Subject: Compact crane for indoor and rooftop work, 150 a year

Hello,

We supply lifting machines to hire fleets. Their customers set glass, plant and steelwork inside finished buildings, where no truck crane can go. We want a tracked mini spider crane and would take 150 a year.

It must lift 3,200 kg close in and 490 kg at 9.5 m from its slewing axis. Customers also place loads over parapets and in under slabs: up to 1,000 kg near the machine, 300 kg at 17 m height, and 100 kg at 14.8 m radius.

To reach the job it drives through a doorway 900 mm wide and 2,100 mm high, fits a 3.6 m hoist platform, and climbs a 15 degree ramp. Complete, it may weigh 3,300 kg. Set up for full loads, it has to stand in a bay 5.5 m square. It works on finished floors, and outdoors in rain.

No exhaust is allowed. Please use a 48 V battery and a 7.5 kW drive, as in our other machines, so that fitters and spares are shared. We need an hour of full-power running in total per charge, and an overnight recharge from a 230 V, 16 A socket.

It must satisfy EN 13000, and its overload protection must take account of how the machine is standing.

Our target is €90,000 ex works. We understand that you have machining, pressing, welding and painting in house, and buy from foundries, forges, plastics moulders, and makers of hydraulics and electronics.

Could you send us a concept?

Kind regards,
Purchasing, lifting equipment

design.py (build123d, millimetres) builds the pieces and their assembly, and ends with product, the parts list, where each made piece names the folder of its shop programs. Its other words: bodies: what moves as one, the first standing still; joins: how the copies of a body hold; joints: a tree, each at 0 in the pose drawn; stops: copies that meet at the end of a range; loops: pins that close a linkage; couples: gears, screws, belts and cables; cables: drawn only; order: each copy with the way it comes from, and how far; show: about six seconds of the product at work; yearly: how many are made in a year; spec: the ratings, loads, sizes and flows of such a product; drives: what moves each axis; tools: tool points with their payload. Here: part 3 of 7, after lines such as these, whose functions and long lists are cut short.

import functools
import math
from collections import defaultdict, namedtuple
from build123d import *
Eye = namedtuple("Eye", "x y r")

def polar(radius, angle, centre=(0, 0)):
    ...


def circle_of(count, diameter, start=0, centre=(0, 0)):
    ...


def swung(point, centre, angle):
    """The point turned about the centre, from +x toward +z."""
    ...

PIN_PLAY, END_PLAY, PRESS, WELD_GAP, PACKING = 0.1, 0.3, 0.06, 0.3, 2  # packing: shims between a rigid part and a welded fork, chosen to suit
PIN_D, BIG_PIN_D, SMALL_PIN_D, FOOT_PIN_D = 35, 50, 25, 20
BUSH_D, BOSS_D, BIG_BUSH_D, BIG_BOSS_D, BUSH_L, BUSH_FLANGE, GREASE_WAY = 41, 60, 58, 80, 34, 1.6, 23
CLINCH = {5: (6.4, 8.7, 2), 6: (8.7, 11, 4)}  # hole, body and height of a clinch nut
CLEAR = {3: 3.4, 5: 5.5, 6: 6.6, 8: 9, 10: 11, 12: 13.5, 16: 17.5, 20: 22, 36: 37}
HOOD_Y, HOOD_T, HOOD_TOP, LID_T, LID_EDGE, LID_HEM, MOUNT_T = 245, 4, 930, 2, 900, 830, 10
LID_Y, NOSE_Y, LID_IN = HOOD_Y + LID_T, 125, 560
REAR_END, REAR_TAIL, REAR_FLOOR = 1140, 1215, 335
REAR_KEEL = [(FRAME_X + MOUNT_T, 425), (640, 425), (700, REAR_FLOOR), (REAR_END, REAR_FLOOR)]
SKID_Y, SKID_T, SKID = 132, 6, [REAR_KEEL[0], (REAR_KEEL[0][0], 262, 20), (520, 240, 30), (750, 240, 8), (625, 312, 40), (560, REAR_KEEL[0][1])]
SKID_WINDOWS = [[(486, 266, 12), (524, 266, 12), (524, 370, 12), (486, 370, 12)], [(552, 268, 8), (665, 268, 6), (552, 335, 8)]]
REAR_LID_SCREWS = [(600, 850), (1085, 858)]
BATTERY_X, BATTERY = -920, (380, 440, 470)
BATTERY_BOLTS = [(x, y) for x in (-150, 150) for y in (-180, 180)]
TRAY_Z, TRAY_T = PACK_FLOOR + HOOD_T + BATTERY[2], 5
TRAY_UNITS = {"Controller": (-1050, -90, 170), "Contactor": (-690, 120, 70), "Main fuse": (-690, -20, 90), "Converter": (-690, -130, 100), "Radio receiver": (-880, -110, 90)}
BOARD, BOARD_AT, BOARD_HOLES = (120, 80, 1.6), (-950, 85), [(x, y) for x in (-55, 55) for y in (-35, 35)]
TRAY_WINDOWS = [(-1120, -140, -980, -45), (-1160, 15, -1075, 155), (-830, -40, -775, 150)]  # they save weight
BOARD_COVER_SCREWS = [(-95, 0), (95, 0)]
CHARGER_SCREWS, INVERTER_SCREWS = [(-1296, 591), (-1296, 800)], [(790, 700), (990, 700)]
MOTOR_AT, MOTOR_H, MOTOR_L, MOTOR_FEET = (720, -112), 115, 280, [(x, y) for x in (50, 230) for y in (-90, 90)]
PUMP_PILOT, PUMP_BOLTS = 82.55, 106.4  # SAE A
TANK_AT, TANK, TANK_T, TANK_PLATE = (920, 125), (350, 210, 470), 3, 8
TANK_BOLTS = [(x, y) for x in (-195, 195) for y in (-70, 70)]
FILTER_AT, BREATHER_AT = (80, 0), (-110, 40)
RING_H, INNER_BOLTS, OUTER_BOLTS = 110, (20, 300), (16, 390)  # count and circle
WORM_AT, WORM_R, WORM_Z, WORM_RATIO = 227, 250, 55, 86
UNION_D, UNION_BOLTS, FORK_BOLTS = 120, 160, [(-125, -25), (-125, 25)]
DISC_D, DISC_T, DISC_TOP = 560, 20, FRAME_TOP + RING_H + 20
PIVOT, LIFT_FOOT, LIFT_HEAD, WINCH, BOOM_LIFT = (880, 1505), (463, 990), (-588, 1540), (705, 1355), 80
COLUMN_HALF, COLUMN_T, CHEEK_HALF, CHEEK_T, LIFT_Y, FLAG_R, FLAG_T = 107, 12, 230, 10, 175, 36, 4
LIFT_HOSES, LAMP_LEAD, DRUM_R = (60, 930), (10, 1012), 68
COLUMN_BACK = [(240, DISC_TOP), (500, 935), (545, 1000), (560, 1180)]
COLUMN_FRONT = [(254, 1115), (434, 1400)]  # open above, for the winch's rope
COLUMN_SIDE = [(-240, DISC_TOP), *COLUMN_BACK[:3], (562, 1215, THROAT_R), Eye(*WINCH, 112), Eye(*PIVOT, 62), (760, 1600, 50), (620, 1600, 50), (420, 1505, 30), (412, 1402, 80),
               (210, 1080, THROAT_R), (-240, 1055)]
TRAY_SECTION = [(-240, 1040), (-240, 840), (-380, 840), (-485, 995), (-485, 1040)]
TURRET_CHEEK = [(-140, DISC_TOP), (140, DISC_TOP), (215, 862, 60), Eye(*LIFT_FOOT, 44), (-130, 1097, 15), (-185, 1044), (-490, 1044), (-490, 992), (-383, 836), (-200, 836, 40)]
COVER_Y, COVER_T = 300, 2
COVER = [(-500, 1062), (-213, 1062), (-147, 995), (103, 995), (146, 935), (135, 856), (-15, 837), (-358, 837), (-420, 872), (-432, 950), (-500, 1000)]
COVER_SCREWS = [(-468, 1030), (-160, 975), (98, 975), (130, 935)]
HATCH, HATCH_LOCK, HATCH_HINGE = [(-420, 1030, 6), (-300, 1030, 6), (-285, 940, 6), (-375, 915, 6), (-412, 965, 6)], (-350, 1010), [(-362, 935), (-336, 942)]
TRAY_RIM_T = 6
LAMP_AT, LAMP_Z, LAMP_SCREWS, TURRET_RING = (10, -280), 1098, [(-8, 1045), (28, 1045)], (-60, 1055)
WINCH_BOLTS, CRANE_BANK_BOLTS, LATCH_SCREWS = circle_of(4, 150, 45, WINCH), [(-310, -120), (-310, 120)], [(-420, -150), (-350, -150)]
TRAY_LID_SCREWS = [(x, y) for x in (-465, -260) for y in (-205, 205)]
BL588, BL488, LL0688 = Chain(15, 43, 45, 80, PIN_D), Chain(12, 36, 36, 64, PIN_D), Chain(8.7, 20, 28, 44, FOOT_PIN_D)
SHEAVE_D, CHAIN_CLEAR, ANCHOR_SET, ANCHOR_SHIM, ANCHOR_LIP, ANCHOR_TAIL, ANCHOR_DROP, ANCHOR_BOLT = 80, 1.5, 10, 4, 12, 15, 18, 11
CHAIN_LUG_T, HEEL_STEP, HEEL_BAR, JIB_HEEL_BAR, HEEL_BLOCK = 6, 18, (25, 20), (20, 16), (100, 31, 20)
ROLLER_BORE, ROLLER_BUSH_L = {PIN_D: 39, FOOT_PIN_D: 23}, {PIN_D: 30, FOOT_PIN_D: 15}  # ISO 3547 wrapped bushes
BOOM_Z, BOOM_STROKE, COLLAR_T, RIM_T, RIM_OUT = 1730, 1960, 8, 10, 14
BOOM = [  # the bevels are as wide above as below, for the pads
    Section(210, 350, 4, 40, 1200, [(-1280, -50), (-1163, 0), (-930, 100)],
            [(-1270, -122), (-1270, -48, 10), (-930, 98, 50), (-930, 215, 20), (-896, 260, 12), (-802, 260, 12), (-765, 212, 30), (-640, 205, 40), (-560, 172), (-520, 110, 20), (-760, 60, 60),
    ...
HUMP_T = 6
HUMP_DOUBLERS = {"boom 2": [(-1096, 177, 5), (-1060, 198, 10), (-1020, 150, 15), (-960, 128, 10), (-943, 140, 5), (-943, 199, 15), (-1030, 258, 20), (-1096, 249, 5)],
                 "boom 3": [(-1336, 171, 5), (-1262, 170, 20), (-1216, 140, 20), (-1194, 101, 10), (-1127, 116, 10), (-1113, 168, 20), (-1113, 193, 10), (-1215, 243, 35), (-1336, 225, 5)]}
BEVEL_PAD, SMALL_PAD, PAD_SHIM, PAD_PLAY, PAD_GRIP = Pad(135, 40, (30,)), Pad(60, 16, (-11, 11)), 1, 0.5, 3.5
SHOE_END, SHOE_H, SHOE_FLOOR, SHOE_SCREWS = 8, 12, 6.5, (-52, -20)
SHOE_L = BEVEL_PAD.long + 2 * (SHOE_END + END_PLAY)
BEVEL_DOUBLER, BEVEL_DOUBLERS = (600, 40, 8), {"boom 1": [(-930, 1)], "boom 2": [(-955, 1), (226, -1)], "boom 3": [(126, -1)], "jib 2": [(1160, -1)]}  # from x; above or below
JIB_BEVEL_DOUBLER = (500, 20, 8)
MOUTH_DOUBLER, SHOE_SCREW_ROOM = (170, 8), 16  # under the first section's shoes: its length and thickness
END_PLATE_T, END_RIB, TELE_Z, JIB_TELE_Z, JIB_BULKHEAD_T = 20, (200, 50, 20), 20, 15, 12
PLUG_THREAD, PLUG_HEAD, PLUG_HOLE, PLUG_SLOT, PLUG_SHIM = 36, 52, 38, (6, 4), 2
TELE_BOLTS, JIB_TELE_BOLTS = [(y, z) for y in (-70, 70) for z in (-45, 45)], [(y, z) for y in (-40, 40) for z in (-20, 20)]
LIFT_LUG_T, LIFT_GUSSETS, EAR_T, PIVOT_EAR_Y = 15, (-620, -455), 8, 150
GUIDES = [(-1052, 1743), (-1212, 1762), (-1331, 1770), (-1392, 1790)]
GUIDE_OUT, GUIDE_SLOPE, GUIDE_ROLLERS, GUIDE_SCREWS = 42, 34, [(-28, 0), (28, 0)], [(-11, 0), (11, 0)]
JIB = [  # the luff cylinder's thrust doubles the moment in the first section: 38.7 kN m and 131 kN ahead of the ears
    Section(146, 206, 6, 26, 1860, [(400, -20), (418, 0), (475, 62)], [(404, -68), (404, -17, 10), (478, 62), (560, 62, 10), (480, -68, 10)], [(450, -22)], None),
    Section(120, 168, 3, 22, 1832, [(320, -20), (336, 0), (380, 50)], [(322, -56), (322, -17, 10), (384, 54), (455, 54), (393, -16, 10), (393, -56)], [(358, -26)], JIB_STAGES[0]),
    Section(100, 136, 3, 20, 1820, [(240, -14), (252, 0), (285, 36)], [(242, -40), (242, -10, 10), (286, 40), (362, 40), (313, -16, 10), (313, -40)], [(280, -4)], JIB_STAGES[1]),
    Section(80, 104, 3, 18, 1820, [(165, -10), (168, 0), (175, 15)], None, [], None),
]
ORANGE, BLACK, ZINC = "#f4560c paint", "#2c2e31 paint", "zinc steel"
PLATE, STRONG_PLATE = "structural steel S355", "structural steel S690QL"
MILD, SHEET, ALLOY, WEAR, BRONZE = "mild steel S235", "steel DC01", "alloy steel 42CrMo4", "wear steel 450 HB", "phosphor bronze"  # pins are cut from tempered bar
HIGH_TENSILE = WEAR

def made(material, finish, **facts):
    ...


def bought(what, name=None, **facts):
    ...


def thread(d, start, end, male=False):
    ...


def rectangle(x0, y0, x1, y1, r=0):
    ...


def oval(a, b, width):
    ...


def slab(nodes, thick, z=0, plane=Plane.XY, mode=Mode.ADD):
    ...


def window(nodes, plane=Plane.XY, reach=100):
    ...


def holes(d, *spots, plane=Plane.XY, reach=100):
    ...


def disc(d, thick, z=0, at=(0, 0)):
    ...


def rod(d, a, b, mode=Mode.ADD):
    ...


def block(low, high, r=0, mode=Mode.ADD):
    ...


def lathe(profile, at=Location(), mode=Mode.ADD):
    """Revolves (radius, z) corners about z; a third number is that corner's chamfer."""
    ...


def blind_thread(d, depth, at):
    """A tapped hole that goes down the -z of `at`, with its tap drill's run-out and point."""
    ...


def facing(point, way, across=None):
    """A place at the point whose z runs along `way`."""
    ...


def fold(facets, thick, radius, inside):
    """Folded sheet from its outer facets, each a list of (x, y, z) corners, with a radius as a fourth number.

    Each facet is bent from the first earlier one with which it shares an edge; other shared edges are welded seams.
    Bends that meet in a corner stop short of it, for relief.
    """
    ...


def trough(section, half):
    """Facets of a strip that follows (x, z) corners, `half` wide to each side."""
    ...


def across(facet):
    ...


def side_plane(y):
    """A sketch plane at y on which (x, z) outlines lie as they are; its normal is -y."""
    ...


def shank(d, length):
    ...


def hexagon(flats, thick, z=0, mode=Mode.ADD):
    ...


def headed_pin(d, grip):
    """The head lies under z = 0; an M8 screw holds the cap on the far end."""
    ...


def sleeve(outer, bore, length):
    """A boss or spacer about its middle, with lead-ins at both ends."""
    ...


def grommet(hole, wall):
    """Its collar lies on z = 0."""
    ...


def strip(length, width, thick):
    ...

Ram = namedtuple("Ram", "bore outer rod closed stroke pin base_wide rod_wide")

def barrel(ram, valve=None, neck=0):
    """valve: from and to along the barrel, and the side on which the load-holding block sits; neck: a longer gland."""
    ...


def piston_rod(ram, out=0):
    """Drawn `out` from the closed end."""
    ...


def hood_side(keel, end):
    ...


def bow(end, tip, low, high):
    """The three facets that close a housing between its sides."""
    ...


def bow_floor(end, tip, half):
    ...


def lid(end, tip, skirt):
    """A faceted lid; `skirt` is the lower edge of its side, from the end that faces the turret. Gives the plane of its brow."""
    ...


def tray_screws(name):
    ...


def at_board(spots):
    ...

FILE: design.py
@made(MILD, ZINC)
def make_electrics_tray():
    with BuildPart() as tray:
        slab(rectangle(-1180, -215, -610, 215, 15), TRAY_T)
        for corners in TRAY_WINDOWS:
            window(rectangle(*corners, 10))
        holes(CLEAR[8], *[(BATTERY_X + x, y) for x, y in BATTERY_BOLTS])
        holes(5, *[spot for name in TRAY_UNITS for spot in tray_screws(name)], *at_board(BOARD_COVER_SCREWS))
        holes(4.2, *at_board(BOARD_HOLES))
    return tray.part


def footed_case(name, wide, high):
    long = TRAY_UNITS[name][2]
    block((-long / 2 - 17, -12, 0), (long / 2 + 17, 12, 4), 4)
    block((-long / 2, -wide / 2, 0), (long / 2, wide / 2, high), 6)
    holes(CLEAR[5], (-long / 2 - 9, 0), (long / 2 + 9, 0))


@bought("two-channel safety controller 24 V with tilt sensor and CAN", finish="aluminium", material="aluminium", grams=1200)
def make_controller():
    with BuildPart() as unit:
        footed_case("Controller", 130, 45)
        block((-50, 60, 10), (50, 85, 36), 3)
    return unit.part


@bought("main contactor 48 V 250 A, coil 24 V 0.5 A", finish="black plastic", material="PA6", grams=700)
def make_contactor():
    with BuildPart() as unit:
        footed_case("Contactor", 60, 75)
        for x in (-18, 18):
            disc(10, 16, 75, (x, 0))
    return unit.part


@bought("fuse holder with a 250 A main fuse and a 15 A branch fuse", finish="black plastic", material="PA6", grams=200)
def make_main_fuse():
    with BuildPart() as unit:
        footed_case("Main fuse", 40, 30)
        for x in (-30, 30):
            disc(10, 14, 30, (x, 0))
    return unit.part


@bought("DC converter 48 V to 24 V 15 A", finish="aluminium", material="aluminium", grams=900)
def make_converter():
    with BuildPart() as unit:
        footed_case("Converter", 80, 35)
        for y in range(-30, 31, 12):
            block((-44, y - 1.5, 35), (44, y + 1.5, 50))
    return unit.part


@bought("radio remote receiver 24 V with stop relay and CAN", finish="#d8b21c plastic", material="ABS", grams=500)
def make_radio_receiver():
    with BuildPart() as unit:
        footed_case("Radio receiver", 110, 50)
        disc(10, 90, 50, (25, -35))
    return unit.part


@made("FR4", "green")
def make_relay_board():
    with BuildPart() as board:
        slab(rectangle(-BOARD[0] / 2, -BOARD[1] / 2, BOARD[0] / 2, BOARD[1] / 2), BOARD[2])
        holes(3.2, *BOARD_HOLES)
    return board.part


@bought("STANDOFF M3x12")
def make_standoff():
    with BuildPart() as post:
        disc(4.2, 12)
        holes(3, (0, 0))
    return post.part


@made(SHEET, ZINC)
def make_board_cover():
    section = [(-107, 2), (-75, 2), (-75, 50), (75, 50), (75, 2), (107, 2)]
    facets = trough(section, 50)
    with BuildPart() as cover:
        fold([facets[k] for k in (2, 1, 3, 0, 4)], 2, 2, (0, 0, 0))
        holes(CLEAR[5], *BOARD_COVER_SCREWS)
    return cover.part


def wall_unit(screws, x0, z0, x1, z1, deep):
    """A finned case on the inside of the near side wall, as (x, z) corners and depth."""
    with BuildPart() as unit:
        block((x0, z0, -deep + 15), (x1, z1, 0), 8)
        for x in range(x0 + 10, x1 - 9, 16):
            block((x - 2, z0 + 10, -deep), (x + 2, z1 - 10, -deep + 15))
        for x, z in screws:
            rod(6, (x, z, 0), (x, z, -14), Mode.SUBTRACT)
    return unit.part


@bought("battery charger 230 V to 48 V 60 A with fan, input and output fuses and thermal cut-out", finish="aluminium", material="aluminium", grams=6000, threads=[thread(6, (x, z, 0), (x, z, -14)) for x, z in CHARGER_SCREWS])
def make_charger():
    return wall_unit(CHARGER_SCREWS, -1321, 540, -1185, 815, 100)


@bought("inverter 48 V 275 A with CAN", finish="aluminium", material="aluminium", grams=4000, threads=[thread(6, (x, z, 0), (x, z, -14)) for x, z in INVERTER_SCREWS])
def make_inverter():
    return wall_unit(INVERTER_SCREWS, 765, 630, 1015, 800, 90)


@made(MILD, BLACK)
def make_rear_side():
    with BuildPart() as side:
        hood_side(REAR_KEEL, REAR_END)
        holes(CLINCH[6][0], *REAR_LID_SCREWS)
        holes(CLEAR[6], *INVERTER_SCREWS)
        for x in range(860, 1101, 30):  # cooling air
            window(oval((x, 420), (x, 560), 10))
    return side.part


@made(MILD, BLACK)
def make_rear_skid():
    with BuildPart() as skid:
        slab(SKID, SKID_T)
        for opening in SKID_WINDOWS:
            window(opening)
    return skid.part


def on_floor(at, spots):
    return [(at[0] + x, at[1] + y) for x, y in spots]


@made(MILD, BLACK)
def make_rear_floor():
    with BuildPart() as floor:
        fold(trough(REAR_KEEL, HOOD_Y - HOOD_T)[::-1], HOOD_T, 5, (900, 0, 600))
        for d, spots in ((10, on_floor(MOTOR_AT, MOTOR_FEET)), (8, on_floor(TANK_AT, TANK_BOLTS))):
            holes(CLEAR[d], *spots, plane=Plane.XY.offset(REAR_FLOOR), reach=10)
    return floor.part


STOP_BUTTON, ISOLATOR = (-60, 760), (60, 760)

@made(MILD, BLACK)
def make_rear_tail():
    with BuildPart() as tail:
        bow(REAR_END, REAR_TAIL, REAR_FLOOR + HOOD_T, LID_HEM + 8)
        holes(22.5, STOP_BUTTON, ISOLATOR, plane=Plane.YZ.offset(REAR_TAIL), reach=10)
    return tail.part


@made(MILD, BLACK)
def make_rear_chin():
    return bow_floor(REAR_END, REAR_TAIL, NOSE_Y)


@made(SHEET, ORANGE)
def make_rear_lid():
    with BuildPart() as cover:
        lid(REAR_END + 22, REAR_TAIL + 25, [(480, 872, 5), (480, 735, 5), (515, 735, 5), (575, 815, 15), (1080, 822, 20)])
        holes(CLEAR[6], *REAR_LID_SCREWS, plane=Plane.XZ, reach=300)
    return cover.part


def panel_switch(head):
    with BuildPart() as switch:
        lathe([(0, -30), (11, -30), (11, 0), (19, 0), (19, 6), (12, 6), (12, 12), (head / 2, 12), (head / 2, 22, 4), (0, 22)])
    return switch.part


@bought("emergency stop button, two NC contacts 24 V 3 A", finish="#c0281e plastic", material="PA6", grams=80, threads=[thread(22, (0, 0, 0), (0, 0, -30), True)])
def make_stop_button():
    return panel_switch(42)


@bought("battery isolator switch 48 V 250 A", finish="#c0281e plastic", material="PA6", grams=250, threads=[thread(22, (0, 0, 0), (0, 0, -30), True)])
def make_isolator():
    return panel_switch(56)


@bought("lock nut M22 x 1.5", finish="black plastic", material="PA6", grams=3, threads=[thread(22, (0, 0, 0), (0, 0, 6))])
def make_panel_nut():
    with BuildPart() as nut:
        hexagon(30, 6)
        holes(22, (0, 0))
    return nut.part


PUMP_SPOTS = circle_of(2, PUMP_BOLTS, 90)


@bought("induction motor 48 V 7.5 kW with bell housing and coupling, SAE A", finish="#59616b paint", material="aluminium", grams=46000,
        threads=[*[thread(10, (x, y, 0), (x, y, 18)) for x, y in MOTOR_FEET], *[thread(10, (MOTOR_L + 70, y, MOTOR_H + z), (MOTOR_L + 50, y, MOTOR_H + z)) for y, z in PUMP_SPOTS]])
def make_pump_motor():
    end = MOTOR_L + 70
    with BuildPart() as motor:
        lathe([(0, 0), (100, 0, 12), (100, MOTOR_L), (70, end - 20), (70, end), (PUMP_PILOT / 2, end), (PUMP_PILOT / 2, end - 8), (0, end - 8)], facing((0, 0, MOTOR_H), (1, 0, 0)))
        for x in (50, 230):
            block((x - 20, -104, 0), (x + 20, 104, 40), 4)
        block((90, -45, MOTOR_H + 85), (190, 45, MOTOR_H + 135), 6)
        for x, y in MOTOR_FEET:
            rod(10, (x, y, 0), (x, y, 18), Mode.SUBTRACT)
        for y, z in PUMP_SPOTS:
            rod(10, (end, y, MOTOR_H + z), (end - 20, y, MOTOR_H + z), Mode.SUBTRACT)
    return motor.part


def sae_flange():
    """SAE A two-bolt flange with its pilot under z = 0."""
    slab([Eye(*PUMP_SPOTS[0], 13), Eye(0, 0, 47), Eye(*PUMP_SPOTS[1], 13), Eye(0, 0, 47)], 12)
    disc(PUMP_PILOT - 0.05, 6, -6)
    holes(CLEAR[10], *PUMP_SPOTS)


@bought("gear pump 8 cc 250 bar with relief and dump valve 24 V, SAE A", finish="aluminium", material="aluminium", grams=4200)
def make_pump():
    with BuildPart() as pump:
        sae_flange()
        block((-42, -42, 12), (42, 42, 100), 14)
    return pump.part


@made(MILD, BLACK)
def make_tank_wall():
    x, y, high = TANK[0] / 2, TANK[1] / 2, TANK[2]
    with BuildPart() as wall:
        fold([[(-x + TANK_T, -y, 0), (x, -y, 0), (x, -y, high), (-x + TANK_T, -y, high)], [(x, -y, 0), (x, y, 0), (x, y, high), (x, -y, high)]], TANK_T, 4, (0, 0, 0))
    return wall.part


@made(MILD, BLACK)
def make_tank_bottom():
    with BuildPart() as bottom:
        slab(rectangle(-TANK[0] / 2 - 38, -TANK[1] / 2 - 6, TANK[0] / 2 + 38, TANK[1] / 2 + 6, 8), TANK_PLATE)
        holes(8, *TANK_BOLTS)
    return bottom.part


FILTER_SCREWS, SUCTION_AT = [(FILTER_AT[0] + x, FILTER_AT[1]) for x in (-55, 55)], (-110, -50)


@made(MILD, BLACK)
def make_tank_top():
    with BuildPart() as top:
        slab(rectangle(-TANK[0] / 2 - 6, -TANK[1] / 2 - 6, TANK[0] / 2 + 6, TANK[1] / 2 + 6, 8), TANK_PLATE)
        holes(71, FILTER_AT)
        holes(8, *FILTER_SCREWS)
        holes(22, BREATHER_AT, SUCTION_AT)
    return top.part


@bought("tank-top return filter 10 micron with gasket, sealing washers and down pipe", finish="aluminium", material="aluminium", grams=900)
def make_return_filter():
    with BuildPart() as unit:
        slab(oval((-52, 0), (52, 0), 30), 10)
        lathe([(0, -400), (12, -400), (12, -200), (35, -200, 8), (35, 0), (44, 0), (44, 55, 5), (0, 55)])
        holes(CLEAR[8], (-55, 0), (55, 0))
    return unit.part


@bought("filler breather M22 x 1.5", finish="black plastic", material="PA6", grams=90, threads=[thread(22, (0, 0, 0), (0, 0, -14), True)])
def make_breather():
    with BuildPart() as cap:
        lathe([(0, -14), (11, -14), (11, 0), (25, 0), (25, 42, 5), (0, 42)])
    return cap.part


@bought("suction pipe with strainer and M22 x 1.5 fitting", finish=ZINC, material="steel", grams=450, threads=[thread(22, (0, 0, 0), (0, 0, -14), True)])
def make_suction_pipe():
    with BuildPart() as pipe:
        hexagon(32, 25)
        lathe([(0, -440), (10, -440), (10, -14), (11, -14), (11, 0), (0, 0)])
        holes(16, (0, 0), reach=500)
    return pipe.part


# ---------------------------------------------------------------- slew drive and turret

SLEW_DRIVE = "double-row slewing ring 14 in, tilting moment 110 kN m, with enclosed worm gearbox 86:1"
WORM_END, WORM_FLANGE, BOLT_SEAT = 190, -170, 62
MOTOR_SPOTS = [(WORM_R + x, WORM_Z + z) for x, z in circle_of(2, PUMP_BOLTS)]  # SAE A
ON_WORM = facing((WORM_R, WORM_FLANGE, WORM_Z), (0, -1, 0), (0, 0, 1))


def ring_bolts(circle):
    """The bolt circle in the slew drive's own frame, whose x points at the worm."""
    return circle_of(*circle, -WORM_AT)


@bought(SLEW_DRIVE, finish=BLACK, material="cast iron", grams=48000, threads=[thread(10, (x, WORM_FLANGE, z), (x, WORM_FLANGE + 22, z)) for x, z in MOTOR_SPOTS])
def make_slew_housing():
    with BuildPart() as housing:
        lathe([(125, 0), (240, 0), (240, 88, 5), (228, 88), (228, 14), (170, 14), (170, 85), (125, 85)])
        rod(92, (WORM_R, WORM_FLANGE, WORM_Z), (WORM_R, WORM_END - 45, WORM_Z))
        rod(104, (WORM_R, WORM_END - 45, WORM_Z), (WORM_R, WORM_END, WORM_Z))
        slab(oval(*MOTOR_SPOTS, 30), 26, -26, side_plane(WORM_FLANGE))
        lathe([(170.01, 14), (228, 14), (228, RING_H), (170.01, RING_H)], mode=Mode.SUBTRACT)
        rod(48.2, (WORM_R, WORM_FLANGE, WORM_Z), (WORM_R, WORM_END - 15, WORM_Z), Mode.SUBTRACT)
        rod(PUMP_PILOT, (WORM_R, WORM_FLANGE, WORM_Z), (WORM_R, WORM_FLANGE + 7, WORM_Z), Mode.SUBTRACT)
        holes(CLEAR[16], *ring_bolts(INNER_BOLTS))
        holes(26, *ring_bolts(INNER_BOLTS), plane=Plane.XY.offset(BOLT_SEAT + 20), reach=20)
        for x, z in MOTOR_SPOTS:
            rod(10, (x, WORM_FLANGE, z), (x, WORM_FLANGE + 22, z), Mode.SUBTRACT)
    return housing.part


@bought(SLEW_DRIVE, finish=BLACK, material="steel", grams=38000, threads=[thread(16, (x, y, RING_H), (x, y, RING_H - 32)) for x, y in ring_bolts(OUTER_BOLTS)])
def make_slew_ring():
    with BuildPart() as ring:
        lathe([(170.1, 14.1), (WORM_R - 24.3, 14.1), (WORM_R - 24.3, RING_H, 2), (170.1, RING_H)])
        holes(16, *ring_bolts(OUTER_BOLTS), plane=Plane.XY.offset(RING_H), reach=32)
    return ring.part


@bought(SLEW_DRIVE, finish="steel", material="steel", grams=4200)
def make_slew_worm():
    with BuildPart() as worm:
        disc(48, WORM_END - WORM_FLANGE - 22.4, WORM_FLANGE - WORM_END + 15.2)
        rod(25.05, (0, 0, 0), (0, 0, -48), Mode.SUBTRACT)
        block((0, -4, -48), (15.6, 4, 0), mode=Mode.SUBTRACT)  # keyway
    return worm.part


SLEW_MOTOR = "orbital hydraulic motor 80 cc with counterbalance valve, SAE A"


@bought(SLEW_MOTOR, finish=BLACK, material="cast iron", grams=6000)
def make_slew_motor():
    with BuildPart() as motor:
        sae_flange()
        lathe([(0, 12), (36, 12), (36, 45), (45, 45), (45, 150, 6), (0, 150)])
        block((30, -30, 50), (52, 30, 110), 3)
        lathe([(0, -6), (12.55, -6), (12.55, 20), (20, 20), (20, 80), (0, 80)], mode=Mode.SUBTRACT)
    return motor.part


@bought(SLEW_MOTOR, finish="steel", material="steel", grams=600)
def make_slew_motor_shaft():
    with BuildPart() as shaft:
        lathe([(0, -46), (12.5, -46, 1), (12.5, 20.1), (19.9, 20.1), (19.9, 79.9), (0, 79.9)])
        block((0, -3.98, -42), (15.5, 3.98, -12))  # key
    return shaft.part


UNION = "rotary union, 3 oil ways, with 8-way slip ring and absolute encoder"


@bought(UNION, finish="steel", material="steel", grams=7000)
def make_union_body():
    with BuildPart() as body:
        lathe([(0, -130), (UNION_D / 2, -130, 3), (UNION_D / 2, 0), (95, 0), (95, 12), (35.05, 12), (35.05, -100), (45, -100), (45, -115), (0, -115)])
        holes(CLEAR[8], *circle_of(4, UNION_BOLTS, 45))
    return body.part


@bought(UNION, finish="steel", material="steel", grams=8000)
def make_union_rotor():
    with BuildPart() as rotor:
        lathe([(0, -114.9), (44.9, -114.9), (44.9, -100.1), (35, -100.1), (35, 12.1), (48, 12.1), (48, 190, 2), (36, 190), (36, 250, 4), (0, 250)])
        for way in (1, -1):
            block((-60, way * 40, 120), (60, way * 60, 195), mode=Mode.SUBTRACT)  # flats for the fork
    return rotor.part


@made(MILD, ZINC)
def make_union_fork():
    with BuildPart() as fork:
        slab([(-143, -45, 8), (-60, -60, 20), (40, -60, 8), (40, -40.2), (-55, -40.2, 10), (-55, 40.2, 10), (40, 40.2), (40, 60, 8), (-60, 60, 20), (-143, 45, 8)], 8)
        holes(CLEAR[8], *FORK_BOLTS)
    return fork.part


@made(PLATE, BLACK)
def make_turret_disc():
    with BuildPart() as base:
        disc(DISC_D, DISC_T)
        holes(UNION_BOLTS + 36, (0, 0))
        holes(CLEAR[16], *circle_of(*OUTER_BOLTS))
        holes(32, *circle_of(2, INNER_BOLTS[1], 90))  # a key reaches the ring's inner bolts in turn
        holes(8, *FORK_BOLTS)
    return base.part


@made(STRONG_PLATE, BLACK)
def make_column_side():
    with BuildPart() as side:
        slab(COLUMN_SIDE, COLUMN_T)
        holes(BIG_BOSS_D + WELD_GAP, PIVOT)
        holes(PIN_D, LIFT_FOOT)
        holes(CLEAR[12], *WINCH_BOLTS)
        holes(80, LIFT_HOSES)
    return side.part


def inset(section, by):
    """The (x, z) corners moved along x, to lie inside the side plates' edges."""
    return [(x + by, z) for x, z in section]


@made(STRONG_PLATE, BLACK)
def make_column_front():
    with BuildPart() as wall:
        slab(rectangle(0, -COLUMN_HALF, math.dist(*COLUMN_FRONT), COLUMN_HALF), 6)
        holes(140, (190, 0))
    return wall.part


@made(STRONG_PLATE, BLACK)
def make_column_back():
    with BuildPart() as wall:
        fold(trough([(228, DISC_TOP), *inset(COLUMN_BACK[1:], -12)], COLUMN_HALF), 6, 24, (0, 0, 1100))
    return wall.part


@bought("rubber grommet for an 80 hole in 12 plate", finish="black rubber", material="rubber", grams=10)
def make_column_grommet():
    return grommet(80, COLUMN_T)


@bought("rubber grommet for a 14 hole in 10 plate", finish="black rubber", material="rubber", grams=2)
def make_lamp_grommet():
    return grommet(14, CHEEK_T)


@made(PLATE, BLACK)
def make_column_boss():
    nipple = GREASE_WAY - BUSH_L / 2
    with BuildPart() as boss:
        add(sleeve(BIG_BOSS_D, BIG_BUSH_D, BUSH_L))
        rod(6, (0, 0, nipple), (BIG_BOSS_D, 0, nipple), Mode.SUBTRACT)
    return boss.part


def flag_screw(pin):
    return (pin[0], pin[1] + FLAG_R)


@made(PLATE, BLACK)
def make_turret_cheek():
    with BuildPart() as cheek:
        slab(TURRET_CHEEK, CHEEK_T)
        holes(PIN_D, LIFT_FOOT)
        holes(8, swung(flag_screw(LIFT_FOOT), LIFT_FOOT, 90))
        holes(6, *LAMP_SCREWS)
        holes(60, (-330, 950))  # hand hole
        holes(14, LAMP_LEAD)
    return cheek.part


CHEEK_WEB = (190, 850), (415, 950)


@made(PLATE, BLACK)
def make_cheek_web():
    return strip(math.dist(*CHEEK_WEB), CHEEK_HALF - COLUMN_HALF - COLUMN_T, 8)


CHEEK_BROW = (-183, 1040), (-128, 1092)


@made(PLATE, BLACK)
def make_cheek_brow():
    """Its notch lets a driver down to the ring bolt below."""
    long, half = math.dist(*CHEEK_BROW), (CHEEK_HALF - COLUMN_HALF - COLUMN_T) / 2
    with BuildPart() as brow:
        slab([(0, -half), (long, -half), (long, half - 38), (long - 48, half - 38, 10), (long - 48, half), (0, half)], 8)
    return brow.part


@made(MILD, BLACK)
def make_valve_tray():
    facets = trough(TRAY_SECTION, CHEEK_HALF)
    with BuildPart() as tray:
        fold([facets[k] for k in (1, 0, 2, 3)], 4, 5, (-320, 0, 950))
        holes(CLEAR[8], *CRANE_BANK_BOLTS, plane=Plane.XY.offset(TRAY_SECTION[1][1]), reach=10)
        window(rectangle(-85, 900, 85, 1000, 20), Plane.YZ.offset(TRAY_SECTION[0][0]), 10)  # hoses
    return tray.part


@made(MILD, BLACK)
def make_tray_rim():
    with BuildPart() as rim:
        slab(rectangle(TRAY_SECTION[-1][0], -CHEEK_HALF, TRAY_SECTION[0][0], CHEEK_HALF), TRAY_RIM_T)
        window(rectangle(-450, -190, -275, 190, 10))
        holes(6, *TRAY_LID_SCREWS)
    return rim.part


@made(SHEET, BLACK)
def make_tray_lid():
    with BuildPart() as cover:
        slab(rectangle(TRAY_SECTION[-1][0], -CHEEK_HALF + 4, TRAY_SECTION[0][0] - 3, CHEEK_HALF - 4, 8), 3)
        holes(CLEAR[6], *TRAY_LID_SCREWS)
        holes(CLINCH[5][0], *LATCH_SCREWS)
    return cover.part


@bought("toggle latch for the stowed jib", finish=ZINC, material="steel", grams=450)
def make_jib_latch():  # the luff cylinder's valve holds the folded jib; the latch's strap to it is left off
    with BuildPart() as latch:
        block((-48, -18, 0), (48, 18, 4), 4)
        block((-22, -14, 4), (22, 14, 42), 2)
        slab([(-20, 42), (110, 22), (110, 34), (-20, 56)], 20, -10, Plane.XZ)
        rod(8, (0, 0, 48), (-70, 0, 75))
        holes(CLEAR[5], (-35, 0), (35, 0), reach=5)
    return latch.part


@bought("valve bank 24 V, 6 load-sensing proportional sections with CAN driver", finish="steel", material="cast iron", grams=14000,
        threads=[thread(8, (0, y, 0), (0, y, 18)) for _, y in CRANE_BANK_BOLTS])
def make_crane_valve_bank():
    with BuildPart() as bank:
        block((-45, -160, 0), (45, 160, 85), 4)
        for y in range(-125, 126, 50):
            disc(38, 55, 85, (-15, y))
        holes(8, *[(0, y) for _, y in CRANE_BANK_BOLTS], reach=18)
    return bank.part


@made(MILD, BLACK)
def make_cover_post():
    length = COVER_Y - COVER_T - CHEEK_HALF - CHEEK_T
    with BuildPart() as post:
        lathe([(0, 0), (8, 0), (8, length, 0.5), (0, length)])
        blind_thread(6, 14, Pos(0, 0, length))
    return post.part


def turret_cover():
    face = [(x, -COVER_Y, z) for x, z in COVER]
    back = lambda c: (c[0], -CHEEK_HALF - CHEEK_T - 2, c[2], 4)
    returns = [[face[k], face[k + 1], back(face[k + 1]), back(face[k])] for k in (0, 2, 3, 4, 6, 7)]
    fold([face, *returns], COVER_T, 2, (0, 0, 950))
    holes(CLEAR[6], *COVER_SCREWS, plane=side_plane(-COVER_Y), reach=5)


@made(SHEET, ORANGE)
def make_left_turret_cover():
    with BuildPart() as cover:
        turret_cover()
        window([(-405, 995, 6), (-310, 995, 6), (-300, 958, 6), (-392, 958, 6)], side_plane(-COVER_Y), 5)
        holes(CLINCH[5][0], HATCH_LOCK, *HATCH_HINGE, plane=side_plane(-COVER_Y), reach=5)
    return cover.part


@made(SHEET, ORANGE)
def make_right_turret_cover():
    with BuildPart() as cover:
        turret_cover()
        mirror(about=Plane.XZ, mode=Mode.REPLACE)
    return cover.part


@made(SHEET, ORANGE)
def make_cover_hatch():
    with BuildPart() as hatch:
        slab(HATCH, COVER_T)
        holes(CLEAR[5], HATCH_LOCK, *HATCH_HINGE)
    return hatch.part


@bought("knob screw M5 x 8", finish="black plastic", material="PA6", grams=12, threads=[thread(5, (0, 0, 0), (0, 0, -8), True)])
def make_hatch_knob():
    with BuildPart() as knob:
        lathe([(0, 0), (14, 0), (14, 5, 1), (7, 5), (7, 12, 1), (0, 12)])
        shank(5, 8)
    return knob.part


@bought("hatch hinge block 45 x 36", finish="black plastic", material="PA6", grams=20)
def make_hatch_hinge():  # the hatch is screwed on through it, and comes off instead of swinging
    half = math.dist(*HATCH_HINGE) / 2
    with BuildPart() as hinge:
        block((-24, -24, 0), (24, 12, 4), 3)
        rod(8, (-22, -14, 5), (22, -14, 5))
        holes(CLEAR[5], (-half, 0), (half, 0))
    return hinge.part


@made(MILD, BLACK)
def make_lamp_bracket():
    wall, x = -CHEEK_HALF - CHEEK_T, LAMP_AT[0]
    edge = [(x - 32, wall, LAMP_Z), (x + 32, wall, LAMP_Z)]
    with BuildPart() as bracket:
        fold([[*edge, (x + 32, wall - 75, LAMP_Z, 12), (x - 32, wall - 75, LAMP_Z, 12)], [*edge, (x + 32, wall, 1030, 6), (x - 32, wall, 1030, 6)]], 3, 3, (x, -300, 1000))
        holes(CLEAR[6], *LAMP_SCREWS, plane=side_plane(wall), reach=5)
        holes(CLEAR[16], LAMP_AT, plane=Plane.XY.offset(LAMP_Z), reach=5)
    return bracket.part


LAMP = "stack lamp 24 V 6 W, green, amber and red, with buzzer"


@bought(LAMP, finish="#d9d9d2 plastic", material="PC", grams=180, threads=[thread(16, (0, 0, 0), (0, 0, -22), True)])
def make_lamp_base():
    with BuildPart() as base:
        lathe([(4, -22), (8, -22), (8, 0), (30, 0), (30, 75), (6, 75), (6, 215), (30, 215), (30, 230, 3), (0, 230), (0, 60), (4, 60)])
    return base.part


def lamp_lens():
    with BuildPart() as lens:
        disc(60, 140 / 3)
        holes(12, (0, 0))
    return lens.part


@bought(LAMP, finish="#19e08a plastic", material="PC", grams=60)
def make_green_lens():
    return lamp_lens()


@bought(LAMP, finish="#e0a010 plastic", material="PC", grams=60)
def make_amber_lens():
    return lamp_lens()


@bought(LAMP, finish="#8e2420 plastic", material="PC", grams=60)
def make_red_lens():
    return lamp_lens()


WINCH_UNIT = "hydraulic winch 1050 kg with orbital motor and planetary gearbox in its drum, disc brake and three-turn limit switch 24 V"
WINCH_SPOTS = [(x - WINCH[0], z - WINCH[1]) for x, z in WINCH_BOLTS]
WINCH_HALF = COLUMN_HALF - PACKING / 2


@bought(WINCH_UNIT, finish=BLACK, material="cast iron", grams=17000,
        threads=[thread(12, (x, y, way * WINCH_HALF), (x, y, way * (WINCH_HALF - 16))) for x, y in WINCH_SPOTS for way in (1, -1)])
def make_winch_frame():
    half = WINCH_HALF
    with BuildPart() as frame:
        lathe([(0, -half), (92, -half), (92, 18 - half), (50, 18 - half), (50, half - 18), (92, half - 18), (92, half), (0, half)])
        for way in (1, -1):
            holes(12, *WINCH_SPOTS, plane=Plane.XY.offset(way * half), reach=16)
    return frame.part


@bought(WINCH_UNIT, finish="blackened steel", material="steel", grams=12000)
def make_winch_drum():
    half = WINCH_HALF - 18.2
    with BuildPart() as drum:
        lathe([(50.05, -half), (112, -half), (112, 8 - half), (DRUM_R, 8 - half), (DRUM_R, half - 8), (112, half - 8), (112, half), (50.05, half)])
    return drum.part


@bought("wire rope 7 mm, 19 x 7, 60 m", finish=ZINC, material="steel", grams=12000)
def make_winch_rope():  # wound in, five layers, as it travels
    half = WINCH_HALF - 26.4
    with BuildPart() as coil:
        lathe([(DRUM_R, -half), (DRUM_R + 32, -half, 2), (DRUM_R + 32, half, 2), (DRUM_R, half)])
    return coil.part


LIFT_CLOSED = math.dist(LIFT_FOOT, LIFT_HEAD)
LIFT_RAM = Ram(70, 82, 45, LIFT_CLOSED, math.dist(LIFT_FOOT, swung(LIFT_HEAD, PIVOT, -BOOM_LIFT)) - LIFT_CLOSED, PIN_D, 108, 108)
LIFT_CYLINDER = "hydraulic cylinder 70/45 x 790 with counterbalance valve and pressure transducer"


@bought(LIFT_CYLINDER, finish=BLACK, material="steel", grams=16000)
def make_lift_barrel():
    return barrel(LIFT_RAM, (230, 360, 1), 120)


@bought(LIFT_CYLINDER, finish="chrome", material="steel", grams=16000)
def make_lift_rod():
    return piston_rod(LIFT_RAM)


LIFT_PIN_L = CHEEK_HALF + CHEEK_T - COLUMN_HALF


@made(ALLOY, ZINC)
def make_lift_pin():
    with BuildPart() as pin:
        lathe([(0, 0), ((PIN_D - PIN_PLAY) / 2, 0, 0.5), ((PIN_D - PIN_PLAY) / 2, -LIFT_PIN_L, 1), (0, -LIFT_PIN_L)])
        blind_thread(8, 18, Location())
    return pin.part


@made(MILD, ZINC)
def make_pin_flag():
    with BuildPart() as flag:
        slab([Eye(0, 0, 24), Eye(0, FLAG_R, 14)], FLAG_T)
        holes(CLEAR[8], (0, 0), (0, FLAG_R))
    return flag.part


@made(ALLOY, ZINC)
def make_pivot_pin():
    """A bolt through its middle makes it turn with the boom."""
    with BuildPart() as pin:
        add(headed_pin(BIG_PIN_D, 2 * PIVOT_EAR_Y))
        holes(CLEAR[12], (0, PIVOT_EAR_Y), plane=Plane.YZ)
    return pin.part


# ---------------------------------------------------------------- boom and jib sections

def neighbour(s, step):
    """The section around this one (-1) or inside it (1), if there is one."""
    sections = BOOM if s in BOOM else JIB
    k = sections.index(s) + step
    return sections[k] if 0 <= k < len(sections) else None


def floor_of(s):
    return s.wall - s.high / 2


def floor_gap(s):
    """Under a section, and over it."""
    return -s.high / 2 - floor_of(neighbour(s, -1))


def bend_setback(s):
    return 3 * s.wall * math.tan(math.radians(22.5))


def flat_half(s):
    return s.wide / 2 - s.bevel - bend_setback(s)


def lug_half(s):
    """Lugs stand at the bends of the floor or roof, where it is stiff, or just outside the chains."""
    return max(math.floor(flat_half(s)) - CHAIN_LUG_T, s.stage.pull_ys[-1] + s.stage.pull.wide / 2 + 0.5 if s.stage else 0)


def sheave_r(s):
    return ((SHEAVE_D if s in BOOM else s.stage.push.tread) + s.stage.push.high) / 2


def sheave_centre(s):
    """The chain leaves the roller in the middle of the gap under the section's roof."""
    return (s.stage.sheave, s.high / 2 - s.wall - floor_gap(neighbour(s, 1)) / 2 + sheave_r(s))


def bar_centre(s):
    """Of the bar to which the chains of the next section's stage are anchored."""
    inner = neighbour(s, 1)
    return (inner.stage.bar[0] + inner.stage.bar[1] / 2, sheave_centre(inner)[1] + sheave_r(inner))


def bar_half(s):
    return s.wide / 2 if s in BOOM else lug_half(s)


def roller_grip(s):
    return s.wide / 2 + COLLAR_T + HUMP_T * (s in BOOM[1:3])


def heel_r(s):
    return (s.stage.pull.tread + s.stage.pull.high) / 2


def heel_bar_size(s):
    return HEEL_BAR if s in BOOM else JIB_HEEL_BAR


def pulled_at(s):
    """The root of the end blocks by which a section is pulled in."""
    outer = neighbour(s, -1)
    return (floor_end(outer) - outer.stage.pull.block, heel_centre(outer)[1] + heel_r(outer))


def heel_centre(s):
    """The heel rollers lie one ahead of the other. Each hangs down to the floor of the section around it."""
    outer, half = neighbour(s, -1), s.stage.pull.high / 2
    behind = pulled_at(s)[0] - heel_bar_size(s)[0] if outer.stage else outer.rear
    return (round(behind - heel_r(s) - half - 4), floor_of(outer) + CHAIN_CLEAR + half + heel_r(s))


def floor_end(s):
    outer = neighbour(s, -1)
    return round(heel_centre(s)[0] - heel_r(s) - 2) if s.stage else floor_end(outer) - 55 if outer else s.rear


def shell(s, way):
    """The lower (-1) or upper (1) half of a section; they meet in a weld on the neutral axis. Floor and roof stop short for the chains' rollers."""
    y, z = s.wide / 2, way * s.high / 2
    knee, (front, lip), end = z - way * s.bevel, s.mouth[1 + way], s.rear if way > 0 else floor_end(s)
    start = s.stage.sheave + 44 if way > 0 and s.stage and s in BOOM else front
    step = [(x, y, knee + HEEL_STEP) for x in (s.rear, end) if end < s.rear]
    notch = [(x, y - s.bevel + 5, z - 5) for x in (start, front) if start > front]
    flat, crease = [(end, y - s.bevel, z), (start, y - s.bevel, z)], [(front, y, knee), (end, y, knee)]
    slope, side = [*flat, *notch, *crease], [*step, *crease[::-1], (front, y, lip), (s.mouth[1][0], y, 0), (s.rear, y, 0)]
    fold([[*flat, *across(flat)[::-1]], slope, side, across(slope), across(side)], s.wall, 2 * s.wall, (end - 100, 0, 0))
    if own := [p for p in s.plugs if p[1] * way > -PLUG_HOLE / 2]:
        holes(PLUG_HOLE, *own, plane=Plane.XZ, reach=s.wide)


def bevel(s, x, way, up, depth, wide=None):
    """A place `depth` inside a section's bevel, whose z points outward: in its middle, or where a strip that wide lies against the side wall's bend."""
    shift = s.bevel / math.sqrt(2) - bend_setback(s) - wide / 2 if wide else 0
    return facing((x, way * (s.wide - s.bevel) / 2, up * (s.high - s.bevel) / 2), (0, way, up), (1, 0, 0)) * Pos(0, way * up * shift, -depth)


def bevel_gap(outer, inner):
    reach = [(s.wide + s.high) / 2 - s.bevel for s in (outer, inner)]
    return (reach[0] - reach[1]) / math.sqrt(2) - outer.wall


def heel_places(s, x, up, pad):
    """On the outside of both bevels of a section that slides in another."""
    outer = neighbour(s, -1)
    return [bevel(outer, x, way, up, outer.wall + bevel_gap(outer, s), pad.wide) for way in (-1, 1)]


def mouth_places(s, inset, up, pad):
    """On the inside of both bevels of a section in which another slides."""
    return [bevel(s, s.mouth[1 + up][0] + inset, way, up, s.wall, pad.wide) * Rot(180, 0, 0) for way in (-1, 1)]


def mouth_shoes(s):
    return mouth_places(s, SHOE_L / 2 + 2, -1, BEVEL_PAD) if s in BOOM[:-1] else []


def rides_on_floor(s):
    """Its lower heel pads lie on the floor, beside the chains, and leave the bevels around it free for doublers."""
    return s in BOOM or s is JIB[2]


def heel_pads(s, up):
    """The small pads at a heel. A jib has them above and below, as it is stowed upside down, each clear of the next one's screws."""
    outer = neighbour(s, -1)
    if not outer or s in BOOM and up > 0:
        return []
    x = floor_end(s) - ((85 if s.stage else 125) if s in JIB else (32 if s.stage else 130))
    if up > 0 or not rides_on_floor(s):
        return heel_places(s, JIB[1].rear + 16 - 48 * JIB.index(s) if up > 0 else x, up, SMALL_PAD)
    beside = s.stage.pull.wide / 2 + CHAIN_CLEAR + SMALL_PAD.wide / 2 if s.stage and 0 in s.stage.pull_ys else 0
    return [Pos(x, y, -s.high / 2) * Rot(180, 0, 0) for y in sorted({-beside, beside})]


def mouth_pads(s, up):
    return mouth_places(s, SMALL_PAD.long / 2 + 4, up, SMALL_PAD) if s in JIB[:-1] else []


def pad_holes(s, up):
    for place in heel_pads(s, up) + mouth_pads(s, up):
        holes(CLEAR[5], *[(x, 0) for x in SMALL_PAD.holes], plane=Plane(place), reach=2 * s.wall)


def mouth_anchors(s):
    """The y at which the chains are made fast that pull the next section but one in."""
    inner = neighbour(s, 1)
    return inner.stage.pull_ys if inner and inner.stage else ()


def lower_shell(s):
    with BuildPart() as half:
        shell(s, -1)
        pad_holes(s, -1)
        for place in mouth_shoes(s):
            holes(CLEAR[8], *[(x, 0) for x in SHOE_SCREWS], plane=Plane(place), reach=2 * s.wall)
    return half.part


def upper_shell(s):
    with BuildPart() as half:
        shell(s, 1)
        pad_holes(s, 1)
        if s is JIB[1]:
            window(rectangle(s.mouth[2][0] - 10, 1 - lug_half(s), s.stage.sheave + 25, lug_half(s) - 1, 4), reach=s.high)
    return half.part


def plug_threads(s):
    return [thread(PLUG_THREAD, (*spot, 0), (*spot, COLLAR_T)) for spot in s.plugs]


def collar(s):
    with BuildPart() as cheek:
        slab(s.collar, COLLAR_T)
        holes(PLUG_THREAD, *s.plugs)
        if s in BOOM:
            x, z = GUIDES[BOOM.index(s)]
            holes(6, *[polar(off, GUIDE_SLOPE, (x, z - BOOM_Z)) for off, _ in GUIDE_SCREWS])
        if s in BOOM and s.stage:
            holes(PIN_D, sheave_centre(s))
    return cheek.part


def hump_doubler(s, nodes):
    with BuildPart() as plate:
        slab(nodes, HUMP_T)
        holes(PIN_D, sheave_centre(s))
    return plate.part


def rim(s):
    """Stiffens the lower half of the mouth, where the pads bear, and backs the mouth anchors. A jib's ends under the collars."""
    y, z, c = s.wide / 2 + WELD_GAP / 2, -s.high / 2 - WELD_GAP / 2, s.bevel
    top, corner = (s.mouth[0][1] - 2, 5) if s in BOOM else (s.collar[0][1] - WELD_GAP / 2, 2)
    inner = [(y, top), (y, z + c, 3 * s.wall), (y - c, z, 3 * s.wall)]
    outer = [(y - c + 5, z - RIM_OUT, 20), (y + RIM_OUT, z + c - 5, 20), (y + RIM_OUT, top, corner)]
    mirrored = lambda nodes: [(-n[0], *n[1:]) for n in nodes[::-1]]
    with BuildPart() as plate:
        slab([*inner, *mirrored(inner), *mirrored(outer), *outer], RIM_T)
        for spot in mouth_anchors(s):
            holes(6, (spot, floor_of(s) - ANCHOR_BOLT))
    return plate.part


def anchor_thread(chain):
    return 10 if chain is LL0688 else 16


def anchor_bar(s):
    """Its length runs along z."""
    stage, half = neighbour(s, 1).stage, bar_half(s)
    _, deep, high = stage.bar
    with BuildPart() as bar:
        block((-deep / 2, -high / 2, -half), (deep / 2, high / 2, half))
        holes(CLEAR[anchor_thread(stage.push)], *[(0, y) for y in stage.push_ys], plane=Plane.YZ)
    return bar.part


def roof_lug(s):
    """A pair of these carries a jib section's push-out roller, its anchor bar, or both."""
    lip, roof = s.mouth[2][0], s.high / 2
    roller = [Eye(*sheave_centre(s), 24)] if s.stage else []
    (x, z), edge = bar_centre(s) if neighbour(s, 1).stage else (None, None), 16
    bar = [(x + edge, z + edge, 4), (x - edge, z + edge, 4), (x - edge, z - edge, 4)] if x else []
    with BuildPart() as lug:
        slab([(lip, roof), (lip + (90 if bar else 60), roof), *roller, *bar], CHAIN_LUG_T)
        if s.stage:
            holes(s.stage.push.pin, sheave_centre(s))
    return lug.part


def heel_lug(s):
    """A pair of these carries the heel roller, and is tied to the bulkhead or holds the heel bar."""
    end, foot, eye_ = floor_end(s), floor_of(s) + WELD_GAP * (lug_half(s) + CHAIN_LUG_T > flat_half(s)), Eye(*heel_centre(s), heel_r(s) + 2)
    if neighbour(s, -1).stage:
        (x, z), half = pulled_at(s), heel_bar_size(s)[1] / 2
        tail = [(x, z - half), (x, z + half), eye_]
    else:
        low, thick = bulkhead_size(s)
        tail = [(s.rear, low), (s.rear - thick, low)]
    with BuildPart() as lug:
        slab([(end - (60 if s.stage.pull is LL0688 else 80), foot), (end, foot), eye_, *tail], CHAIN_LUG_T)
        holes(s.stage.pull.pin, heel_centre(s))
    return lug.part


def heel_bar(s):
    deep, high = heel_bar_size(s)
    with BuildPart() as bar:
        block((-deep / 2, -high / 2, -lug_half(s)), (deep / 2, high / 2, lug_half(s)))
    return bar.part

def chain_roller(chain, ys, tread, room):
    """It fills the room between the plates that carry its pin, so that this is only sheared. Where it has no flanges, they guide the chains."""
    half, groove, rim_r, hub, bore = room - END_PLAY, ys[-1] + chain.wide / 2 + 0.5, (tread + chain.high) / 2, 0.8 * chain.pin, ROLLER_BORE[chain.pin]
    if groove > half:
        return sleeve(tread, bore, 2 * half)
    end = [(tread / 2, groove), (rim_r, groove), (rim_r, groove + 3, 1), (hub, groove + 3), (hub, half, 0.8), (bore / 2, half, 0.8)]
    with BuildPart() as roller:
        lathe([*[(r, -z, *chamfer) for r, z, *chamfer in end[::-1]], *end])
    return roller.part


def heel_roller(s):
    """A jib section has the same one on its roof."""
    return chain_roller(s.stage.pull, s.stage.pull_ys, s.stage.pull.tread, lug_half(s))


def heel_pin(s):
    return headed_pin(s.stage.pull.pin, 2 * (lug_half(s) + CHAIN_LUG_T))


def block_high(chain):
    return math.ceil(chain.high + 1)


def comb(chain):
    """An end block, from its root on z = 0: the chain's last plates lie in its slots, on a cross pin."""
    half, slot, pin_at = block_high(chain) / 2, chain.wide / 9, chain.block - 0.6 * chain.high
    block((-half, -chain.wide / 2, 0), (half, chain.wide / 2, chain.block))
    for k in (-3, -1, 1, 3):
        block((-half, (k - 0.5) * slot, pin_at - 0.7 * chain.high), (half, (k + 0.5) * slot, chain.block), mode=Mode.SUBTRACT)
    rod(0.4 * chain.high, (0, -chain.wide / 2, pin_at), (0, chain.wide / 2, pin_at))


def chain_block(chain):
    with BuildPart() as end:
        comb(chain)
    return end.part


def chain_anchor(chain, length):
    with BuildPart() as anchor:
        comb(chain)
        shank(anchor_thread(chain), length)
    return anchor.part


def mouth_anchor(chain):
    """Its lip (along z) hooks over the mouth, on shims that set the chain's tension; the end block is welded to its tail (along y)."""
    half, high = chain.wide / 2 + 2, block_high(chain)
    with BuildPart() as hook:
        block((-half, -ANCHOR_SHIM - ANCHOR_LIP, -high), (half, ANCHOR_TAIL, 0))
        block((-half, -ANCHOR_SHIM - ANCHOR_LIP, 0), (half, -ANCHOR_SHIM, ANCHOR_DROP))
        holes(CLEAR[6], (0, ANCHOR_BOLT), plane=Plane.XZ)
    return hook.part


def end_plate(s, z, stud):
    y, top, c = s.wide / 2, s.high / 2, s.bevel
    half = [(y - c, -top, 12), (y, c - top, 12), (y, top - c, 12), (y - c, top, 12)]
    with BuildPart() as plate:
        slab([*half, *[(-n[0], *n[1:]) for n in half[::-1]]], END_PLATE_T)
        holes(CLEAR[stud], (0, z))
    return plate.part


def bulkhead_size(s):
    """Its lower edge and its thickness."""
    return (-76, END_PLATE_T) if s in BOOM else (-28, JIB_BULKHEAD_T)


def bulkhead(s, z, bore, bolts, d):
    """It reaches the roof, and backs the bevels where the heel's pads bear."""
    low, thick = bulkhead_size(s)
    y, top, c = s.wide / 2 - s.wall, -floor_of(s), s.bevel - s.wall * (2 - math.sqrt(2))
    half = [(y, low), (y, top - c, 3 * s.wall), (y - c, top, 3 * s.wall)]
    with BuildPart() as plate:
        slab([*half, *[(-n[0], *n[1:]) for n in half[::-1]]], thick)
        holes(bore, (0, z))
        holes(d, *[(y, z + up) for y, up in bolts])
    return plate.part


@made(HIGH_TENSILE, ORANGE)
def make_boom_1_lower_shell():
    return lower_shell(BOOM[0])


@made(PLATE, ORANGE)
def make_boom_1_upper_shell():
    return upper_shell(BOOM[0])


@made(PLATE, ORANGE, threads=plug_threads(BOOM[0]))
def make_boom_1_collar():
    return collar(BOOM[0])


@made(PLATE, ORANGE)
def make_boom_1_rim():
    return rim(BOOM[0])


@made(PLATE, ORANGE)
def make_boom_1_anchor_bar():
    return anchor_bar(BOOM[0])


@made(HIGH_TENSILE, ORANGE)
def make_boom_2_lower_shell():
    return lower_shell(BOOM[1])


@made(PLATE, ORANGE)
def make_boom_2_upper_shell():
    return upper_shell(BOOM[1])


@made(PLATE, ORANGE, threads=plug_threads(BOOM[1]))
def make_boom_2_collar():
    return collar(BOOM[1])


@made(PLATE, ORANGE)
def make_boom_2_rim():
    return rim(BOOM[1])


@made(PLATE, ORANGE)
def make_boom_2_hump_doubler():
    return hump_doubler(BOOM[1], HUMP_DOUBLERS["boom 2"])


@made(PLATE, ORANGE)
def make_boom_2_anchor_bar():
    return anchor_bar(BOOM[1])


@made(ALLOY, ZINC)
def make_boom_2_roller_pin():
    return headed_pin(PIN_D, 2 * roller_grip(BOOM[1]))


@made("steel C45", "blackened steel")
def make_boom_2_chain_roller():
    return chain_roller(BOOM[1].stage.push, BOOM[1].stage.push_ys, SHEAVE_D, BOOM[1].wide / 2)


@made(PLATE, ORANGE)
def make_boom_2_heel_lug():
    return heel_lug(BOOM[1])


@made("steel C45", "blackened steel")
def make_boom_2_heel_roller():
    return heel_roller(BOOM[1])


@made(ALLOY, ZINC)
def make_boom_2_heel_pin():
    return heel_pin(BOOM[1])


@made(HIGH_TENSILE, ORANGE)
def make_boom_3_lower_shell():
    return lower_shell(BOOM[2])


@made(PLATE, ORANGE)
def make_boom_3_upper_shell():
    return upper_shell(BOOM[2])


@made(PLATE, ORANGE, threads=plug_threads(BOOM[2]))
def make_boom_3_collar():
    return collar(BOOM[2])


@made(PLATE, ORANGE)
def make_boom_3_rim():
    return rim(BOOM[2])


@made(PLATE, ORANGE)
def make_boom_3_hump_doubler():
    return hump_doubler(BOOM[2], HUMP_DOUBLERS["boom 3"])


@made(PLATE, ORANGE)
def make_boom_3_anchor_bar():
    return anchor_bar(BOOM[2])


@made(ALLOY, ZINC)
def make_boom_3_roller_pin():
    return headed_pin(PIN_D, 2 * roller_grip(BOOM[2]))


@made("steel C45", "blackened steel")
def make_boom_3_chain_roller():
    return chain_roller(BOOM[2].stage.push, BOOM[2].stage.push_ys, SHEAVE_D, BOOM[2].wide / 2)


@made(PLATE, ORANGE)
def make_boom_3_heel_lug():
    return heel_lug(BOOM[2])


@made(PLATE, ORANGE)
def make_boom_3_heel_bar():
    return heel_bar(BOOM[2])


@made("steel C45", "blackened steel")
def make_boom_3_heel_roller():
    return heel_roller(BOOM[2])


@made(ALLOY, ZINC)
def make_boom_3_heel_pin():
    return heel_pin(BOOM[2])


@made(HIGH_TENSILE, ORANGE)
def make_boom_4_lower_shell():
    return lower_shell(BOOM[3])


@made(PLATE, ORANGE)
def make_boom_4_upper_shell():
    return upper_shell(BOOM[3])


@made(PLATE, ORANGE, threads=plug_threads(BOOM[3]))
def make_boom_4_collar():
    return collar(BOOM[3])


@made(PLATE, ORANGE)
def make_boom_4_rim():
    return rim(BOOM[3])


@made(ALLOY, ZINC)
def make_boom_4_roller_pin():
    return headed_pin(PIN_D, 2 * roller_grip(BOOM[3]))


@made("steel C45", "blackened steel")
def make_boom_4_chain_roller():
    return chain_roller(BOOM[3].stage.push, BOOM[3].stage.push_ys, SHEAVE_D, BOOM[3].wide / 2)


@made(PLATE, ORANGE)
def make_boom_4_heel_lug():
    return heel_lug(BOOM[3])


@made(PLATE, ORANGE)
def make_boom_4_heel_bar():
    return heel_bar(BOOM[3])


@made("steel C45", "blackened steel")
def make_boom_4_heel_roller():
    return heel_roller(BOOM[3])


@made(ALLOY, ZINC)
def make_boom_4_heel_pin():
    return heel_pin(BOOM[3])


@made(HIGH_TENSILE, ORANGE)
def make_boom_5_lower_shell():
    return lower_shell(BOOM[4])


@made(PLATE, ORANGE)
def make_boom_5_upper_shell():
    return upper_shell(BOOM[4])


@made(PLATE, ORANGE)
def make_jib_1_lower_shell():
    return lower_shell(JIB[0])


@made(PLATE, ORANGE)
def make_jib_1_upper_shell():
    return upper_shell(JIB[0])


@made(PLATE, ORANGE, threads=plug_threads(JIB[0]))
def make_jib_1_collar():
    return collar(JIB[0])


@made(PLATE, ORANGE)
def make_jib_1_rim():
    return rim(JIB[0])


@made(PLATE, ORANGE)
def make_jib_1_anchor_bar():
    return anchor_bar(JIB[0])


@made(PLATE, ORANGE)
def make_jib_1_roof_lug():
    return roof_lug(JIB[0])


@made(HIGH_TENSILE, ORANGE)
def make_jib_2_lower_shell():
    return lower_shell(JIB[1])


@made(HIGH_TENSILE, ORANGE)
def make_jib_2_upper_shell():
    return upper_shell(JIB[1])


@made(PLATE, ORANGE, threads=plug_threads(JIB[1]))
def make_jib_2_collar():
    return collar(JIB[1])


@made(PLATE, ORANGE)
def make_jib_2_rim():
    return rim(JIB[1])


@made(PLATE, ORANGE)
def make_jib_2_anchor_bar():
    return anchor_bar(JIB[1])


@made(PLATE, ORANGE)
def make_jib_2_roof_lug():
    return roof_lug(JIB[1])


@made(PLATE, ORANGE)
def make_jib_2_heel_lug():
    return heel_lug(JIB[1])


@made("steel C45", "blackened steel")
def make_jib_2_chain_roller():
    return heel_roller(JIB[1])


@made(ALLOY, ZINC)
def make_jib_2_roller_pin():
    return heel_pin(JIB[1])


@made(HIGH_TENSILE, ORANGE)
def make_jib_3_lower_shell():
    return lower_shell(JIB[2])


@made(HIGH_TENSILE, ORANGE)
def make_jib_3_upper_shell():
    return upper_shell(JIB[2])


@made(PLATE, ORANGE, threads=plug_threads(JIB[2]))
def make_jib_3_collar():
    return collar(JIB[2])


@made(PLATE, ORANGE)
def make_jib_3_roof_lug():
    return roof_lug(JIB[2])


@made(PLATE, ORANGE)
def make_jib_3_heel_lug():
    return heel_lug(JIB[2])


@made(PLATE, ORANGE)
def make_jib_3_heel_bar():
    return heel_bar(JIB[2])


@made("steel C45", "blackened steel")
def make_jib_3_chain_roller():
    return heel_roller(JIB[2])


@made(ALLOY, ZINC)
def make_jib_3_roller_pin():
    return heel_pin(JIB[2])


@made(PLATE, ORANGE)
def make_jib_4_lower_shell():
    return lower_shell(JIB[3])


@made(PLATE, ORANGE)
def make_jib_4_upper_shell():
    return upper_shell(JIB[3])


@made(PLATE, ORANGE)
def make_bevel_doubler():
    return strip(*BEVEL_DOUBLER)


@made(PLATE, ORANGE)
def make_jib_bevel_doubler():
    return strip(*JIB_BEVEL_DOUBLER)


@made(PLATE, ORANGE)
def make_mouth_doubler():
    """It lies behind the rim, round the floor and both lower bevels. The heads of the shoes' screws are sunk in it."""
    s, (long, thick) = BOOM[0], MOUTH_DOUBLER
    front, grown = s.mouth[0][0] + RIM_T, thick * math.tan(math.radians(22.5))
    corner = (s.wide / 2 - s.bevel + grown, -s.high / 2 - thick)
    edge = polar(s.bevel * math.sqrt(2) + grown - bend_setback(s), 45, corner)
    crease = [(front, *corner), (front + long, *corner)]
    slope = [*crease, (front + long, *edge), (front, *edge)]
    with BuildPart() as doubler:
        fold([[*crease, *across(crease)[::-1]], slope, across(slope)], thick, 3 * s.wall, (front, 0, 0))
        for place in mouth_shoes(s):
            holes(SHOE_SCREW_ROOM, *[(x, 0) for x in SHOE_SCREWS], plane=Plane(place), reach=2 * thick)
    return doubler.part


@made(PLATE, ORANGE)
def make_boom_end_plate():
    return end_plate(BOOM[0], TELE_Z, 36)


@made(PLATE, ORANGE)
def make_end_plate_rib():
    long, high, thick = END_RIB
    with BuildPart() as rib:
        slab([(-long / 2, 0), (long / 2, 0), (long / 2, high / 2), (long / 4, high, 20), (-long / 4, high, 20), (-long / 2, high / 2)], thick, -thick / 2)
    return rib.part


@made(PLATE, ORANGE)
def make_boom_bulkhead():
    return bulkhead(BOOM[1], TELE_Z, 117, TELE_BOLTS, 12)


@made(PLATE, ORANGE)
def make_jib_end_plate():
    return end_plate(JIB[0], JIB_TELE_Z, 20)


@made(PLATE, ORANGE)
def make_jib_bulkhead():
    return bulkhead(JIB[1], JIB_TELE_Z, 63, JIB_TELE_BOLTS, 8)
